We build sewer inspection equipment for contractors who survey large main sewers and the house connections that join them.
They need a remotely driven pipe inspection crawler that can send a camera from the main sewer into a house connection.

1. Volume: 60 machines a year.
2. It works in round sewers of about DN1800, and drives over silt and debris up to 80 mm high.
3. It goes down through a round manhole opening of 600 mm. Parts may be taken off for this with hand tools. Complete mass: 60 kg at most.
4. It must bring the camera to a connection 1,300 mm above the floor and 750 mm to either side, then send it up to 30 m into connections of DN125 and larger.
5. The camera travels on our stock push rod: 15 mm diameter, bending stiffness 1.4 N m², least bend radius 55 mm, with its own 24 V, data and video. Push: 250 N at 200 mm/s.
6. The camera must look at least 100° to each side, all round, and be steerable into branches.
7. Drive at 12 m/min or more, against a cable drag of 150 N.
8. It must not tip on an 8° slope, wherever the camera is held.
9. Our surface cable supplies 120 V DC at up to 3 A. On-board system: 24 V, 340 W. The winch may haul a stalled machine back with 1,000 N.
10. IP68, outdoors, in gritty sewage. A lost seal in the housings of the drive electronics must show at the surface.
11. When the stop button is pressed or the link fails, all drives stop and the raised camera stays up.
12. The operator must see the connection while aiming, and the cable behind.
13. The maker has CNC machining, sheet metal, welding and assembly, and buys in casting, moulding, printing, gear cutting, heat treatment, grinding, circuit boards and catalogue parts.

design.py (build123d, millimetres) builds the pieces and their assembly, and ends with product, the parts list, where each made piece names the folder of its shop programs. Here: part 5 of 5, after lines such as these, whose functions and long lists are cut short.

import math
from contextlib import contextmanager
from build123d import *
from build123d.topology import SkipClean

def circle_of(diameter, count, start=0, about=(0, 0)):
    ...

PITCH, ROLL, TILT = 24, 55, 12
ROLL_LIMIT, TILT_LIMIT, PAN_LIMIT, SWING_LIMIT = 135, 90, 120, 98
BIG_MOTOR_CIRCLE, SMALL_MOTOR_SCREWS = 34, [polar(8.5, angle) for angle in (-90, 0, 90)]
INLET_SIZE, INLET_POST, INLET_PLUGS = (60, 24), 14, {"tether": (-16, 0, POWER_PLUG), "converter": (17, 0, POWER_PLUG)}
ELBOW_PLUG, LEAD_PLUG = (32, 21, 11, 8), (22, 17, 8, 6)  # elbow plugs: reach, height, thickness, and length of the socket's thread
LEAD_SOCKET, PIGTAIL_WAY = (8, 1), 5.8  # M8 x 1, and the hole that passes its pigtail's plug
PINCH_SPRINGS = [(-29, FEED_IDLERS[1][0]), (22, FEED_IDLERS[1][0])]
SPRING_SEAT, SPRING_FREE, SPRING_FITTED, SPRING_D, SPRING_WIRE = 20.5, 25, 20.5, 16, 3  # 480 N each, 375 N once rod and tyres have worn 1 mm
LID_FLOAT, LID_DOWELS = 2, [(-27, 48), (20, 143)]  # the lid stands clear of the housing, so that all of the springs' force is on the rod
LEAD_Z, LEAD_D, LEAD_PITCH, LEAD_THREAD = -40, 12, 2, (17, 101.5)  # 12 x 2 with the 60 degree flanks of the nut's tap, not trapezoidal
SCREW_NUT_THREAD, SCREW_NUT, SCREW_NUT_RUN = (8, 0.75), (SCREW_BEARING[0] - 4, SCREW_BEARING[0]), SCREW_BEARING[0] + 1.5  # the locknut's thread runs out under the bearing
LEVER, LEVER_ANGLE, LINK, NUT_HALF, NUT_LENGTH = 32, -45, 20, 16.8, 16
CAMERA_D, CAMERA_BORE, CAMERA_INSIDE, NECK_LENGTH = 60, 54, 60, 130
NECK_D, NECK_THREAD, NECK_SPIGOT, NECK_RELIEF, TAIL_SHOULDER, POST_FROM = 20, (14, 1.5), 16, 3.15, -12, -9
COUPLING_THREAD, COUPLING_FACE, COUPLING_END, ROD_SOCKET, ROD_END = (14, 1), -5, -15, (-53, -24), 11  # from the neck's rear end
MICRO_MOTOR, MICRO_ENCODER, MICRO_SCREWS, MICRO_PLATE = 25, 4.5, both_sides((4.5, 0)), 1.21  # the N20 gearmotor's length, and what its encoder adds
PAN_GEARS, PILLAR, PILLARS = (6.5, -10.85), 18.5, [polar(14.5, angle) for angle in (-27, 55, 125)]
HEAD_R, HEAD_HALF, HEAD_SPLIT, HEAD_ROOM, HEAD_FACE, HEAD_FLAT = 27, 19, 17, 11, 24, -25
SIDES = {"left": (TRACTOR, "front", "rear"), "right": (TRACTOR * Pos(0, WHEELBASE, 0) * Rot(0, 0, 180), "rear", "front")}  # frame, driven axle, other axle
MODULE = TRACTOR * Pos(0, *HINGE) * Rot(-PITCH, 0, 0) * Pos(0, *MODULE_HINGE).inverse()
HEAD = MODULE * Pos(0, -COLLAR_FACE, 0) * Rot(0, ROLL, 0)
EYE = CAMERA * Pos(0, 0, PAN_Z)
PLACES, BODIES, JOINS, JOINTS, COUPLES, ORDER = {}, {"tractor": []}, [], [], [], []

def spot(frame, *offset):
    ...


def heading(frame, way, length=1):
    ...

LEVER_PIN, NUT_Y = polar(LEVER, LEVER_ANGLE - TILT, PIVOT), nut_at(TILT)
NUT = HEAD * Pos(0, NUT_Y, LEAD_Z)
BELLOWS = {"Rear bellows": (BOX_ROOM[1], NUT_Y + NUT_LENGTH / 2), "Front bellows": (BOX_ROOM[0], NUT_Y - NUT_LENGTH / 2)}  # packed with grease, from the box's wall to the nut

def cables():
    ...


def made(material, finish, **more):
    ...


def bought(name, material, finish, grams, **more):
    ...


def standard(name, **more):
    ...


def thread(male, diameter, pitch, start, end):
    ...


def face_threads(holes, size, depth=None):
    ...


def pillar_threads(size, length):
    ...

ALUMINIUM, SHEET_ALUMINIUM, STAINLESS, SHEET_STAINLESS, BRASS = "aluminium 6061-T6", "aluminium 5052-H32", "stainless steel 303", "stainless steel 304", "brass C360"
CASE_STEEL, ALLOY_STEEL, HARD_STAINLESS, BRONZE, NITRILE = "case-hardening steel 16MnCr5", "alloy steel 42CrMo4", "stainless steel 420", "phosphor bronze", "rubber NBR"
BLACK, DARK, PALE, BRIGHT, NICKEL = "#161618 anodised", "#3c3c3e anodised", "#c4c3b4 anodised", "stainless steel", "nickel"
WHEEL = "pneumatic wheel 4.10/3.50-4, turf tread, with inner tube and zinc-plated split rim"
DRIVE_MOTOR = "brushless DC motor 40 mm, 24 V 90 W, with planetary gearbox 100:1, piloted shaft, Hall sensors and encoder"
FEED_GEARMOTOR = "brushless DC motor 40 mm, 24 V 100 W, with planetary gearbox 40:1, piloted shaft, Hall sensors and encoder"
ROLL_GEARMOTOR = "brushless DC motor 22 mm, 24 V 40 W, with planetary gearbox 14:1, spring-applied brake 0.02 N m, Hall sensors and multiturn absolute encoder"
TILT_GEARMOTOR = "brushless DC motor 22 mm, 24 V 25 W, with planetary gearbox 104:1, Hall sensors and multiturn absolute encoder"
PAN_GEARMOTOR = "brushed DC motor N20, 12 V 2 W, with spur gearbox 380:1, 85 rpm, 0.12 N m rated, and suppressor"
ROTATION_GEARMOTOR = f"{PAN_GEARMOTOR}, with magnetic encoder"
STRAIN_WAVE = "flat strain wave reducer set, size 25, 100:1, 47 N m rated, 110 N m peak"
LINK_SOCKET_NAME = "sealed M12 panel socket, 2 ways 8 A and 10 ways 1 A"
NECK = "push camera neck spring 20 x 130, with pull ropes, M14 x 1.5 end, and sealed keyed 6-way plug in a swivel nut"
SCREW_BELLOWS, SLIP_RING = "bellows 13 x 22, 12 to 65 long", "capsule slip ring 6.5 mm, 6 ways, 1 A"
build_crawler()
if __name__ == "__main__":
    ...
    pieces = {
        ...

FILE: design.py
        "Roof": made(SHEET_STAINLESS, BRIGHT),
        "Roll collar": made(ALUMINIUM, PALE),
        "Tilt motor plate": made(ALUMINIUM, "aluminium"),
        "Tilt gear": made(ALLOY_STEEL, "steel"),
        "Lead screw": made(STAINLESS, BRIGHT, threads=[thread(True, LEAD_D, LEAD_PITCH, (0, 0, LEAD_THREAD[0]), (0, 0, LEAD_THREAD[1])), thread(True, *SCREW_NUT_THREAD, (0, 0, SCREW_NUT[0]), (0, 0, SCREW_NUT_RUN))]),
        "Tilt nut": made(BRONZE, "bronze", threads=[thread(False, LEAD_D, LEAD_PITCH, (0, -8, 0), (0, 8, 0))]),
        "Tilt link": made(BRONZE, "bronze"),
        "Lever pin": made(STAINLESS, BRIGHT),
        "Pivot pin": made(STAINLESS, BRIGHT),
        "Tilt box": made(ALUMINIUM, DARK),
        "Cheek": made(ALUMINIUM, BLACK),
        "Guide plate": made(ALUMINIUM, BLACK),
        "Cradle": made("PA12", "#252527 plastic"),
        "Elbow": made("PA12", "#252527 plastic"),
        "Extension tube": made(SHEET_ALUMINIUM, BLACK),
        "Mouth ring": made("PA12", "#161618 plastic"),
        "Pod": made(ALUMINIUM, BLACK),
        "Pod cap": made(SHEET_ALUMINIUM, BLACK),
        "Pod boss": made(ALUMINIUM, BLACK),
        "Rod fitting": made(STAINLESS, BRIGHT, threads=[thread(True, *COUPLING_THREAD, (0, 0, COUPLING_END + 1.8), (0, 0, COUPLING_FACE))]),
        "Camera tail": made(ALUMINIUM, DARK, threads=[thread(True, *NECK_THREAD, (0, 0, TAIL_SHOULDER - NECK_SPIGOT), (0, 0, TAIL_SHOULDER - NECK_RELIEF))]),
        "Camera post": made(HARD_STAINLESS, BRIGHT),
        "Camera drum": made(ALUMINIUM, DARK),
        "Drum spacer": made(ALUMINIUM, "aluminium"),
        "Sun gear": made(ALLOY_STEEL, "steel"),
        "Clutch hub": made(ALLOY_STEEL, "steel"),
        "Pan layshaft": made(ALLOY_STEEL, "steel"),
        "Rotation layshaft": made(BRONZE, "bronze"),
        "Lay wheel": made(ALLOY_STEEL, "steel"),
        "Pan motor plate": made(SHEET_STAINLESS, BRIGHT),
        "Rotation bracket": made(ALUMINIUM, "aluminium"),
        "Camera pinion": made(ALLOY_STEEL, "steel"),
        "Camera fork": made(ALUMINIUM, "aluminium"),
        "Arm cover": made("PA12", "#d8d8d4 plastic"),
        "Tip cap": made("acrylic", "clear"),
        "Trunnion": made(STAINLESS, BRIGHT),
        "Camera head": made(ALUMINIUM, "aluminium"),
        "Head cover": made(ALUMINIUM, "aluminium"),
        "Lens ring": made(STAINLESS, BRIGHT),
        "Lamp cover": made("resin", "clear"),
        "Lamp board": made("FR4", "white plastic"),
        "Camera board": made("FR4", "green plastic"),
        "Pin foot": made(STAINLESS, BRIGHT),
        "Steering pin": made("PA12", "black plastic"),
        "Tyre": bought(WHEEL, "rubber NR", "black rubber", 900),
        "Inner tube": bought(WHEEL, "rubber", "black rubber", 130),
        "Rim": bought(WHEEL, "steel DC01", "zinc steel", 480),
        "Drive motor": bought(DRIVE_MOTOR, "steel", "blackened steel", 780, threads=face_threads(circle_of(BIG_MOTOR_CIRCLE, 4), 4)),
        "Drive motor shaft": bought(DRIVE_MOTOR, "steel", "steel", 24),
        "Feed motor": bought(FEED_GEARMOTOR, "steel", "blackened steel", 730, threads=face_threads(circle_of(BIG_MOTOR_CIRCLE, 4), 3)),
        "Feed motor shaft": bought(FEED_GEARMOTOR, "steel", "steel", 13),
        "Roll motor": bought(ROLL_GEARMOTOR, "steel", "blackened steel", 200, threads=face_threads(SMALL_MOTOR_SCREWS, 2)),
        "Roll motor shaft": bought(ROLL_GEARMOTOR, "steel", "steel", 6),
        "Tilt motor": bought(TILT_GEARMOTOR, "steel", "blackened steel", 175, threads=face_threads(SMALL_MOTOR_SCREWS, 2)),
        "Tilt motor shaft": bought(TILT_GEARMOTOR, "steel", "steel", 6),
        "Rotation motor": bought(ROTATION_GEARMOTOR, "steel", "steel", 10, threads=face_threads(MICRO_SCREWS, 1.6, 2.5)),
        "Rotation motor shaft": bought(ROTATION_GEARMOTOR, "steel", "steel", 0.7),
        "Pan motor": bought(PAN_GEARMOTOR, "steel", "steel", 9, threads=face_threads(MICRO_SCREWS, 1.6, 2.5)),
        "Pan motor shaft": bought(PAN_GEARMOTOR, "steel", "steel", 0.8),
        "Bevel wheel": bought("bevel gear m1.5, 36 teeth, hardened", "steel", "steel", 110),
        "Bevel pinion": bought("bevel gear m1.5, 18 teeth, hardened", "steel", "steel", 45),
        "Feed mitre wheel": bought("mitre gear m1.5, 16 teeth, hardened, pinned", "steel", "steel", 20),
        "Feed mitre pinion": bought("mitre gear m1.5, 16 teeth, hardened, D bore", "steel", "steel", 20),
        "Circular spline": bought(STRAIN_WAVE, "steel", "steel", 100),
        "Flexspline": bought(STRAIN_WAVE, "steel", "steel", 35),
        "Wave generator": bought(STRAIN_WAVE, "steel", "steel", 105),
        "Axle bearing inner ring": {"bought": "BEARING 6004"},
        "Axle bearing outer ring": {"bought": "BEARING 6004"},
        "Idler bearing inner ring": {"bought": "BEARING 6200"},
        "Idler bearing outer ring": {"bought": "BEARING 6200"},
        "Roller bearing inner ring": {"bought": "BEARING 6000"},
        "Roller bearing outer ring": {"bought": "BEARING 6000"},
        "Screw bearing inner ring": bought("double-row angular contact ball bearing 30/8, 8 x 22 x 11, sealed", SHEET_STAINLESS, BRIGHT, 7),
        "Screw bearing outer ring": bought("double-row angular contact ball bearing 30/8, 8 x 22 x 11, sealed", SHEET_STAINLESS, BRIGHT, 13),
        "Camera bearing inner ring": {"bought": "BEARING 6801"},
        "Camera bearing outer ring": {"bought": "BEARING 6801"},
        "Drum bearing inner ring": {"bought": "BEARING 6001"},
        "Drum bearing outer ring": {"bought": "BEARING 6001"},
        "Roll bearing inner ring": bought("thin-section ball bearing 61815, 75 x 95 x 10", "steel", "steel", 60),
        "Roll bearing outer ring": bought("thin-section ball bearing 61815, 75 x 95 x 10", "steel", "steel", 90),
        "Gear bearing inner ring": bought("thin-section ball bearing 6705, 25 x 32 x 4", "steel", "steel", 2.5),
        "Gear bearing outer ring": bought("thin-section ball bearing 6705, 25 x 32 x 4", "steel", "steel", 4.5),
        "Needle bearing": bought("drawn cup needle bearing HK 0808, 8 x 12 x 8", "steel", "steel", 2.7),
        "Bush": bought("flanged plain bush 8 x 10 x 6", "sintered bronze", "bronze", 1.5),
        "Pilot bush": bought("plain bush 6 x 8 x 6", "sintered bronze", "bronze", 0.9),
        "Micro bush": bought("plain bush 3 x 5 x 3", "sintered bronze", "bronze", 0.3),
        "Tail bush": bought("plain bush 19 x 25 x 8", "sintered bronze", "bronze", 11),
        "Roller bush": bought("flanged polymer bush 8 x 10 x 15, for dirty water", "acetal (POM)", "grey plastic", 0.7),
        "Pivot bush": bought("flanged polymer bush 8 x 10 x 11", "acetal (POM)", "grey plastic", 0.5),
        "Thrust washer": standard("ISO7089 M8"),
        "Gear shim": bought("shim ring DIN 988 8 x 14 x 1", "spring steel", "steel", 0.8),
        "Spring washer": bought("large washer ISO 7093, 6.4 x 18 x 1.6", SHEET_STAINLESS, BRIGHT, 2.8),
        "Pivot washer": bought("large washer ISO 7093, 4.3 x 12 x 1", SHEET_STAINLESS, BRIGHT, 0.8),
        "Elbow washer": bought("mudguard washer 4.3 x 25 x 1.2", SHEET_STAINLESS, BRIGHT, 4.5),
        "Drum washer": bought("thrust washer 33.3 x 44 x 0.4", "acetal (POM)", "white plastic", 0.4),
        "Clutch ring": bought("tolerance ring 14 x 16 x 3.5, torque limiter slipping at 1.4 N m", "stainless spring steel 301", "steel", 0.4),
        "Drum wiper": bought("split PTFE scraper ring 54 x 1.2 x 1.9", "PTFE", "white plastic", 0.8, flexible=True),
        "Locknut, thread lock": bought("slotted locknut DIN 70852, M75 x 1.5", "steel", "steel", 130, threads=[thread(False, 75, 1.5, (0, 0, 0), (0, 0, 10))]),
        "Screw locknut, thread lock": bought("thin hexagon nut M8 x 0.75, 11 x 4", SHEET_STAINLESS, BRIGHT, 1.8, threads=[thread(False, *SCREW_NUT_THREAD, (0, 0, 0), (0, 0, 4))]),
        "Axle seal": bought("radial shaft seal 20 x 35 x 5", NITRILE, "black rubber", 7),
        "Shaft seal": bought("radial shaft seal 7 x 14 x 4", NITRILE, "black rubber", 1),
        "Roller seal": bought("radial shaft seal 12 x 22 x 4", NITRILE, "black rubber", 2.5),
        "V-ring": bought("V-ring seal VA 12", NITRILE, "black rubber", 0.4),
        "Drum seal": bought("radial shaft seal 16 x 24 x 4", NITRILE, "black rubber", 2),
        "Liner seal": bought("radial shaft seal 19 x 25 x 4", NITRILE, "black rubber", 2),
        "Roll seal": bought("radial shaft seal 80 x 90 x 5", NITRILE, "black rubber", 14),
        "Rear bellows": bought(SCREW_BELLOWS, NITRILE, "black rubber", 2),
        "Front bellows": bought(SCREW_BELLOWS, NITRILE, "black rubber", 2),
        "Carrier O-ring": {"bought": "ORING 48x1.5", "material": NITRILE},
        "Barrel O-ring": {"bought": "ORING 107x2", "material": NITRILE},
        "Spindle O-ring": {"bought": "ORING 109.7x1.5", "material": NITRILE},
        "Camera O-ring": {"bought": "ORING 51.5x1.5", "material": NITRILE},
        "Trunnion O-ring": {"bought": "ORING 11.7x1.5", "material": NITRILE},
        "Saddle O-ring": {"bought": "ORING 6x1.5", "material": NITRILE},
        "Head O-ring": bought("O-ring 39 x 1", NITRILE, "black rubber", 0.1),
        "Window O-ring": {"bought": "ORING 15x1.5", "material": NITRILE},
        "Lid seal": bought("O-ring 307 x 2", NITRILE, "black rubber", 4),
        "Socket seal": bought("O-ring 67 x 2", NITRILE, "black rubber", 1),
        "Hood seal": bought("O-ring 159 x 2", NITRILE, "black rubber", 2),
        "Gearbox seal": bought("O-ring 107 x 1.5", NITRILE, "black rubber", 1),
        "Feed seal": bought("O-ring 80 x 1.5", NITRILE, "black rubber", 1),
        "Pod seal": bought("O-ring 31 x 1", NITRILE, "black rubber", 0.1),
        "Fill valve": bought("flush fill valve M6, with seal", "brass", "brass", 1.6, threads=[thread(True, 6, 1, (0, 0, 0), (0, 0, -8))]),
        "Connector": bought(f"{LINK_SOCKET_NAME}, with keyed plug", "brass", NICKEL, 26, threads=[thread(True, 12, 1.5, (0, 0, 0), (0, 0, -8))]),
        "Elbow connector": bought(f"{LINK_SOCKET_NAME}, with keyed elbow plug", "brass", NICKEL, 26, threads=[thread(True, 12, 1.5, (0, 0, 0), (0, 0, -8))]),
        "Tether connector": bought("sealed M16 panel socket, 10 ways 250 V 5 A with leading earth pin, with keyed elbow plug", "brass", NICKEL, 40, threads=[thread(True, 16, 1.5, (0, 0, 0), (0, 0, -8))]),
        "Lead connector": bought("sealed M8 panel socket, 4 ways 3 A, with pigtail and keyed elbow plug", "brass", NICKEL, 10, threads=[thread(True, *LEAD_SOCKET, (0, 0, 0), (0, 0, -LEAD_PLUG[3]))]),
        "Pod gland": bought("cable gland M6, IP68, with O-ring and strain relief, for 2 to 3 mm", "brass", NICKEL, 3, threads=[thread(True, 6, 1, (0, 0, 0), (0, 0, -4.5))]),
        "Converter": bought("isolated quarter-brick converter, 120 V to 24 V, 300 W, fused", "aluminium", "black plastic", 80),
        "Earth tag": bought("toothed ring terminal M3", "brass", NICKEL, 0.3),
        "Ribbon socket": bought("plug-in junction for flat cable, 18 ways", "PBT-GF30", "black plastic", 3),
        "Length encoder": bought("potted magnetic encoder probe, 10 mm, with side lead", "brass", NICKEL, 9),
        "Encoder magnet": {"bought": "MAGNET 6x3"},
        "Pan magnet": {"bought": "MAGNET 6.5x3"},
        "Pan encoder": bought("absolute magnetic angle encoder 8 x 12, PWM output, with leads", "PBT-GF30", "black plastic", 0.4),
        "Humidity sensor": bought("digital humidity sensor 3 x 3 x 1, for soldering", "PBT-GF30", "black plastic", 0.02),
        "Blanking plug": bought("blanking plug 10 mm", "HDPE", "black plastic", 0.4),
        "End plug": bought("sealing cap 10 x 1.5", "HDPE", "black plastic", 0.1),

        "Bearing cap": bought("rubber-covered end cap 26 x 4", NITRILE, "black rubber", 4),
        "Access plug": bought("blanking plug 6 mm", "HDPE", "black plastic", 0.1),
        "Monitoring camera": bought("camera module 20 mm with LED ring, 24 V 3 W, balanced video pair", "aluminium", "black plastic", 18),
        "Camera window": bought("sapphire window 24 x 2", "glass", "clear", 4),
        "Camera module": bought("camera module 12 mm with lens, 12 V, self-levelling picture on a balanced video pair", "aluminium", "black plastic", 4),
        "Lens window": bought("sapphire window 19 x 2", "glass", "clear", 2),
        "Slip ring": bought(SLIP_RING, "PBT-GF30", "black plastic", 2),
        "Slip ring rotor": bought(SLIP_RING, "brass", "brass", 1),
        "Neck spring, thread lock": bought(NECK, SHEET_STAINLESS, "blackened steel", 125, threads=[thread(False, *NECK_THREAD, (0, 0, NECK_LENGTH - NECK_SPIGOT - 3), (0, 0, NECK_LENGTH))]),
        "Coupling nut": bought(NECK, SHEET_STAINLESS, BRIGHT, 15, threads=[thread(False, *COUPLING_THREAD, (0, 0, COUPLING_END), (0, 0, -3))]),
        "Rod socket": bought("keyed 6-way socket insert 9 x 10", "PBT-GF30", "black plastic", 1),
        "Pin core": bought("superelastic nitinol wire 3 mm, shape-set", "nitinol", "blackened steel", 5),
        "Pin sleeve": bought("bend relief sleeve 3 x 7 x 56", NITRILE, "black rubber", 1.6),
        "Skirt spacer": bought("spacer 5.3 x 10 x 8", SHEET_STAINLESS, BRIGHT, 3.6),
        "Cover spacer": bought("spacer 4.2 x 6 x 4", SHEET_STAINLESS, BRIGHT, 0.5),
        "Anchor grommet": bought("cable grommet sleeve 7 x 11.8 x 12", NITRILE, "black rubber", 1),
        "Tail grommet": bought("cable grommet sleeve 3 x 6.6 x 18", NITRILE, "black rubber", 0.6),
        "Fork grommet": bought("cable grommet sleeve 2.2 x 4.4 x 6", NITRILE, "black rubber", 0.1),
        "Trunnion grommet": bought("cable grommet sleeve 2.2 x 7.7 x 6", NITRILE, "black rubber", 0.3),
        "Trunnion plug": bought("rubber plug 7.7 x 6", NITRILE, "black rubber", 0.3),
        "Board spacer": bought("spacer 2.7 x 5 x 2", "brass", NICKEL, 0.2),
        "Board standoff": bought("spacer 3.2 x 6 x 2", "brass", NICKEL, 0.3),
        "Inlet pillar": bought("hexagon spacer M3 x 14, male-female", "brass", NICKEL, 2.4, threads=pillar_threads(3, INLET_POST)),
        "Motor pillar": bought("hexagon spacer M2 x 18.5, male-female", "brass", NICKEL, 1.5, threads=pillar_threads(2, PILLAR)),
        "Gear key": bought("parallel key DIN 6885 A 5 x 5 x 28", "steel", "steel", 5),
        "Wheel key": bought("parallel key DIN 6885 A 6 x 6 x 22", SHEET_STAINLESS, BRIGHT, 6),
        "Small key": bought("parallel key DIN 6885 A 2 x 2 x 7", "steel", "steel", 0.2),
        "Axle circlip": bought("circlip DIN 471 17 x 1", "spring steel", "blackened steel", 1, flexible=True),
        "Post circlip": bought("circlip DIN 471 9 x 1", "spring steel", "blackened steel", 0.4, flexible=True),
        "Hub snap ring": bought("snap ring for shafts SW 25 x 1.2", "spring steel", "blackened steel", 1, flexible=True),
        "Roller circlip": bought("circlip DIN 471 10 x 1", "spring steel", "blackened steel", 0.4, flexible=True),
        "Idler clip": {"bought": "DIN6799 8", "flexible": True},
        "Yoke clip": standard("DIN6799 6", flexible=True),
        "Riser dowel": standard("ISO2338 6x26"),
        "Lid dowel": standard("ISO2338 6x26"),
        "Anchor pin": standard("ISO2338 8x22"),
        "Yoke pin": bought("grooved pin 8 x 41 for two DIN 6799 clips", SHEET_STAINLESS, BRIGHT, 16),
        "Cross pin": bought("slotted spring pin ISO 8752 3 x 14", "spring steel", "blackened steel", 0.5),
        "Roller pin": bought("slotted spring pin ISO 8752 4 x 28", "stainless spring steel 301", BRIGHT, 1.7),
        "Idler dowel": bought("hardened and ground pin 8 h6 x 20, 60 HRC", "bearing steel 100Cr6", "steel", 8),
        "Layshaft pin": bought("hardened dowel pin ISO 8734 3 x 22, 60 HRC", "bearing steel 100Cr6", "steel", 1.2),
        "Stop pin": bought("slotted spring pin ISO 8752 6 x 16", "spring steel", "blackened steel", 2.3),
        "Spindle pin": bought("slotted spring pin ISO 8752 6 x 24", "spring steel", "blackened steel", 3.4),
        "Nut pin": standard("ISO2338 8x12"),
        "Insert": {"bought": "INSERT M4x8"},
        "Short insert": {"bought": "INSERT M4x5"},
        "Pivot screw, thread lock": standard("ISO7380 M4x8"),
        "Carrier screw, sealed": standard("ISO4762 M5x12"),
        "Drive motor screw": standard("ISO4762 M4x16"),
        "Board screw": standard("ISO4762 M3x8"),
        "Feed motor screw, thread lock": standard("ISO4762 M3x8"),
        "Hood screw, sealed": standard("ISO4762 M4x16"),
        "Converter screw": standard("ISO4762 M3x6"),
        "Earth screw": standard("ISO4762 M3x6"),
        "Yoke screw": standard("ISO4762 M6x20"),
        "Riser screw": standard("ISO4762 M6x25"),
        "Axle bolt, thread lock": standard("ISO4762 M8x30"),
        "Wheel screw, thread lock": standard("ISO4762 M6x55"),
        "Pinch screw, thread lock": standard("ISO4762 M6x35"),
        "Small cap screw": standard("ISO4762 M3x10"),
        "Cap screw": standard("ISO4762 M5x20"),
        "Box screw": standard("ISO4762 M5x18"),
        "Saddle screw, sealed": standard("ISO4762 M5x20"),
        "Small motor screw": standard("ISO4762 M2x6"),
        "Tray screw": standard("ISO10642 M3x16"),
        "Spline screw": standard("ISO4762 M3x16"),
        "Flexspline screw, thread lock": standard("ISO4762 M5x12"),
        "Pod screw": standard("ISO4762 M4x16"),
        "Camera board screw": standard("ISO4762 M2.5x8"),
        "Mount screw, sealed": standard("ISO10642 M5x16"),
        "Lid screw": standard("ISO10642 M4x12"),
        "Reducer screw": standard("ISO10642 M4x14"),
        "Grease plug": standard("ISO10642 M5x6"),
        "Flange screw, sealed, thread lock": standard("ISO10642 M5x12"),
        "Barrel screw, sealed": standard("ISO10642 M5x12"),
        "Bearing screw, sealed": standard("ISO10642 M5x18"),
        "Head screw": standard("ISO10642 M2.5x8"),
        "Micro screw, thread lock": bought("countersunk socket screw M1.6 x 3", SHEET_STAINLESS, BRIGHT, 0.06, threads=[thread(True, 1.6, 0.35, (0, 0, -1), (0, 0, -3))]),
        "Drum screw": standard("ISO10642 M3x8"),
        "Quadrant screw": standard("ISO7380 M6x16"),
        "Cover screw": standard("ISO7380 M3x8"),
        "Cradle screw": standard("ISO7380 M4x12"),
        "Elbow screw": standard("ISO7380 M4x10"),
        "Side cover screw, sealed": standard("ISO7380 M4x8"),
        "Vent screw, sealed": standard("ISO7380 M4x8"),
        "Lever screw": standard("ISO7380 M5x16"),
        "Roof screw, thread lock": standard("ISO7380 M5x12"),
        "Strut screw": standard("ISO7380 M5x20"),
        "Skirt screw": standard("ISO7380 M5x25"),
        "Riser clamp screw": standard("ISO7380 M8x20"),
        "Roller set screw": standard("ISO4026 M4x5"),
        "Pod set screw, sealed": standard("ISO4026 M4x6"),
    }
    wheels = [f"{name} {end} wheel" for name, (_, *ends) in SIDES.items() for end in ends]
    product = {
        "name": "Sewer pipe inspection crawler robot with lateral launch module",
        "yearly": 60,
        "pieces": {name: piece if "bought" in piece else {"folder": name.lower().replace(" ", "_"), **piece} for name, piece in pieces.items()},
        "bodies": BODIES,
        "joins": JOINS,
        "joints": JOINTS,
        "couples": COUPLES,
        "loops": [{"between": [link, "guide"], "at": spot(HEAD, x, *LEVER_PIN), "axis": heading(NUT, "+X")} for link, x in (("left link", NUT_HALF + 2), ("right link", -NUT_HALF - 2))],
        "stops": [
            {"joint": "riser", "at": 0, "between": ["Riser bar-2", "Quadrant-1"]},
            {"joint": "riser", "at": -PITCH, "between": ["Riser bar-2", "Quadrant-1"]},
            {"joint": "guide roll", "at": ROLL_LIMIT - ROLL, "between": ["Spindle pin-1", "Stop pin-2"]},
            {"joint": "guide roll", "at": -ROLL_LIMIT - ROLL, "between": ["Spindle pin-1", "Stop pin-1"]},
            {"joint": "tether fold", "at": 0, "between": ["Tether knuckle-1", "Tether yoke-1"]},
            {"joint": "tether fold", "at": 90, "between": ["Tether knuckle-1", "Tether yoke-1"]},
            {"joint": "pinch", "at": -LID_FLOAT, "between": ["Feed lid-1", "Feed housing-1"]},
        ],
        "springs": [
            *[{"copy": f"Pinch spring-{k}", "from": ["feed lid", spot(MODULE, *at, SPRING_SEAT)], "to": ["module", spot(MODULE, *at, SPRING_SEAT + SPRING_FITTED)]} for k, at in enumerate(PINCH_SPRINGS, 1)],
            *[{"copy": f"{piece}-1", "from": ["head", spot(HEAD, 0, wall, LEAD_Z)], "to": ["tilt nut", spot(HEAD, 0, nut, LEAD_Z)]} for piece, (wall, nut) in BELLOWS.items()],
        ],
        "rolls": {"along": [0, -1, 0], "wheels": [[wheel, f"Tyre-{k}"] for k, wheel in enumerate(wheels, 1)]},
        "drives": [
            {"joint": "left front wheel", "by": ["Drive motor-1", "Drive motor shaft-1"], "rated": 17, "peak": 35, "speed": 108},
            {"joint": "right rear wheel", "by": ["Drive motor-2", "Drive motor shaft-2"], "rated": 17, "peak": 35, "speed": 108},
            {"joint": "guide roll", "by": ["Roll motor-1", "Roll motor shaft-1"], "rated": 30, "peak": 35, "speed": 15, "brake": True},
            {"joint": "guide tilt", "by": ["Tilt motor-1", "Tilt motor shaft-1"], "rated": 35, "peak": 45, "speed": 6},  # 27 N m at the very top, where the lever is shortest
            {"joint": "feed", "by": ["Feed motor-1", "Feed motor shaft-1"], "rated": 250, "peak": 400, "speed": 200},
            {"joint": "camera rotation", "by": ["Rotation motor-1", "Rotation motor shaft-1"], "rated": 1, "peak": 1.3, "speed": 45},
            {"joint": "camera pan", "by": ["Pan motor-1", "Pan motor shaft-1"], "rated": 1, "peak": 1.3, "speed": 45},
        ],
        "tools": [{"on": "Lens ring-1", "at": spot(EYE, 0, 0, HEAD_FACE), "payload_kg": 0.15}],  # the rod in the tube, taken at the lens
        # Rails: 120 V DC 3 A down the tether, past the inlet board's clamp and capacitor, to the converter, from an isolated supply with an insulation monitor; the tether's earth core is screwed to the hood.
        # 24 V 12 A from the converter to the controller, and on through its shunt, precharged stop switch and three fuses (5, 5 and 6.3 A) to the five drivers; 24 V through two 0.2 A fuses to the fixed cameras.
        # 24 V 0.6 A down the push rod to the camera board, which makes 12 V 1 A of it for motors, lamps and imager. The latching stop button at the surface cuts tether and rod; the controller's watchdog cuts 24 V.
        # Each driver sets its bridge's current limit to its motor. The controller reads the sum at the shunt and keeps it to 12 A; its tilt sensor stops the feed if the rod starts to lift the crawler.
        # Drive motors, Hall sensors and encoders: Driver board-1 and -2, through the lid's window. Module: link cable from the socket block, through the feed's wire channel.
        # The barrel's three drivers are chained by their onward sockets, and each reads the housing's pressure.
        # Feed motor, its sensors and the length encoder, each on its own socket: Driver board-3. Roll motor, its Hall sensors, encoder and brake: Driver board-4.
        # Tilt motor, its Hall sensors and encoder: Driver board-5, through the flat cable.
        # Monitoring camera (through the flat cable) and rear camera: an M8 plug, a supply and a video pair each, from the outer Ribbon socket through link cable, controller board and tether to the surface.
        # Rotation motor and encoder: Camera board, whose tilt sensor gives the zero, and whose humidity sensor reports a leak up the rod. Pan motor, pan encoder and lamps: Camera board, through the left trunnion.
        # The imager's video pair runs through trunnion, Camera board, slip ring, neck plug and rod.
        "cables": cables(),
        "order": ORDER,
        "show": [
            {"move": {"roll": 250, "feed": -500}, "seconds": 1.2},
            {"move": {"guide roll": -70, "guide tilt": 30}, "seconds": 1.6},
            {"move": {"guide roll": 0, "guide tilt": 0}, "seconds": 1.4},
            {"move": {"feed": 70}, "seconds": 1.2},
            {"move": {"camera rotation": 270, "camera pan": -80}, "seconds": 1.4},
        ],
        "spec": {"grams": 45000, "volts": 24, "watts": 340, "ip": 68, "use": "outdoor, wet"},
    }
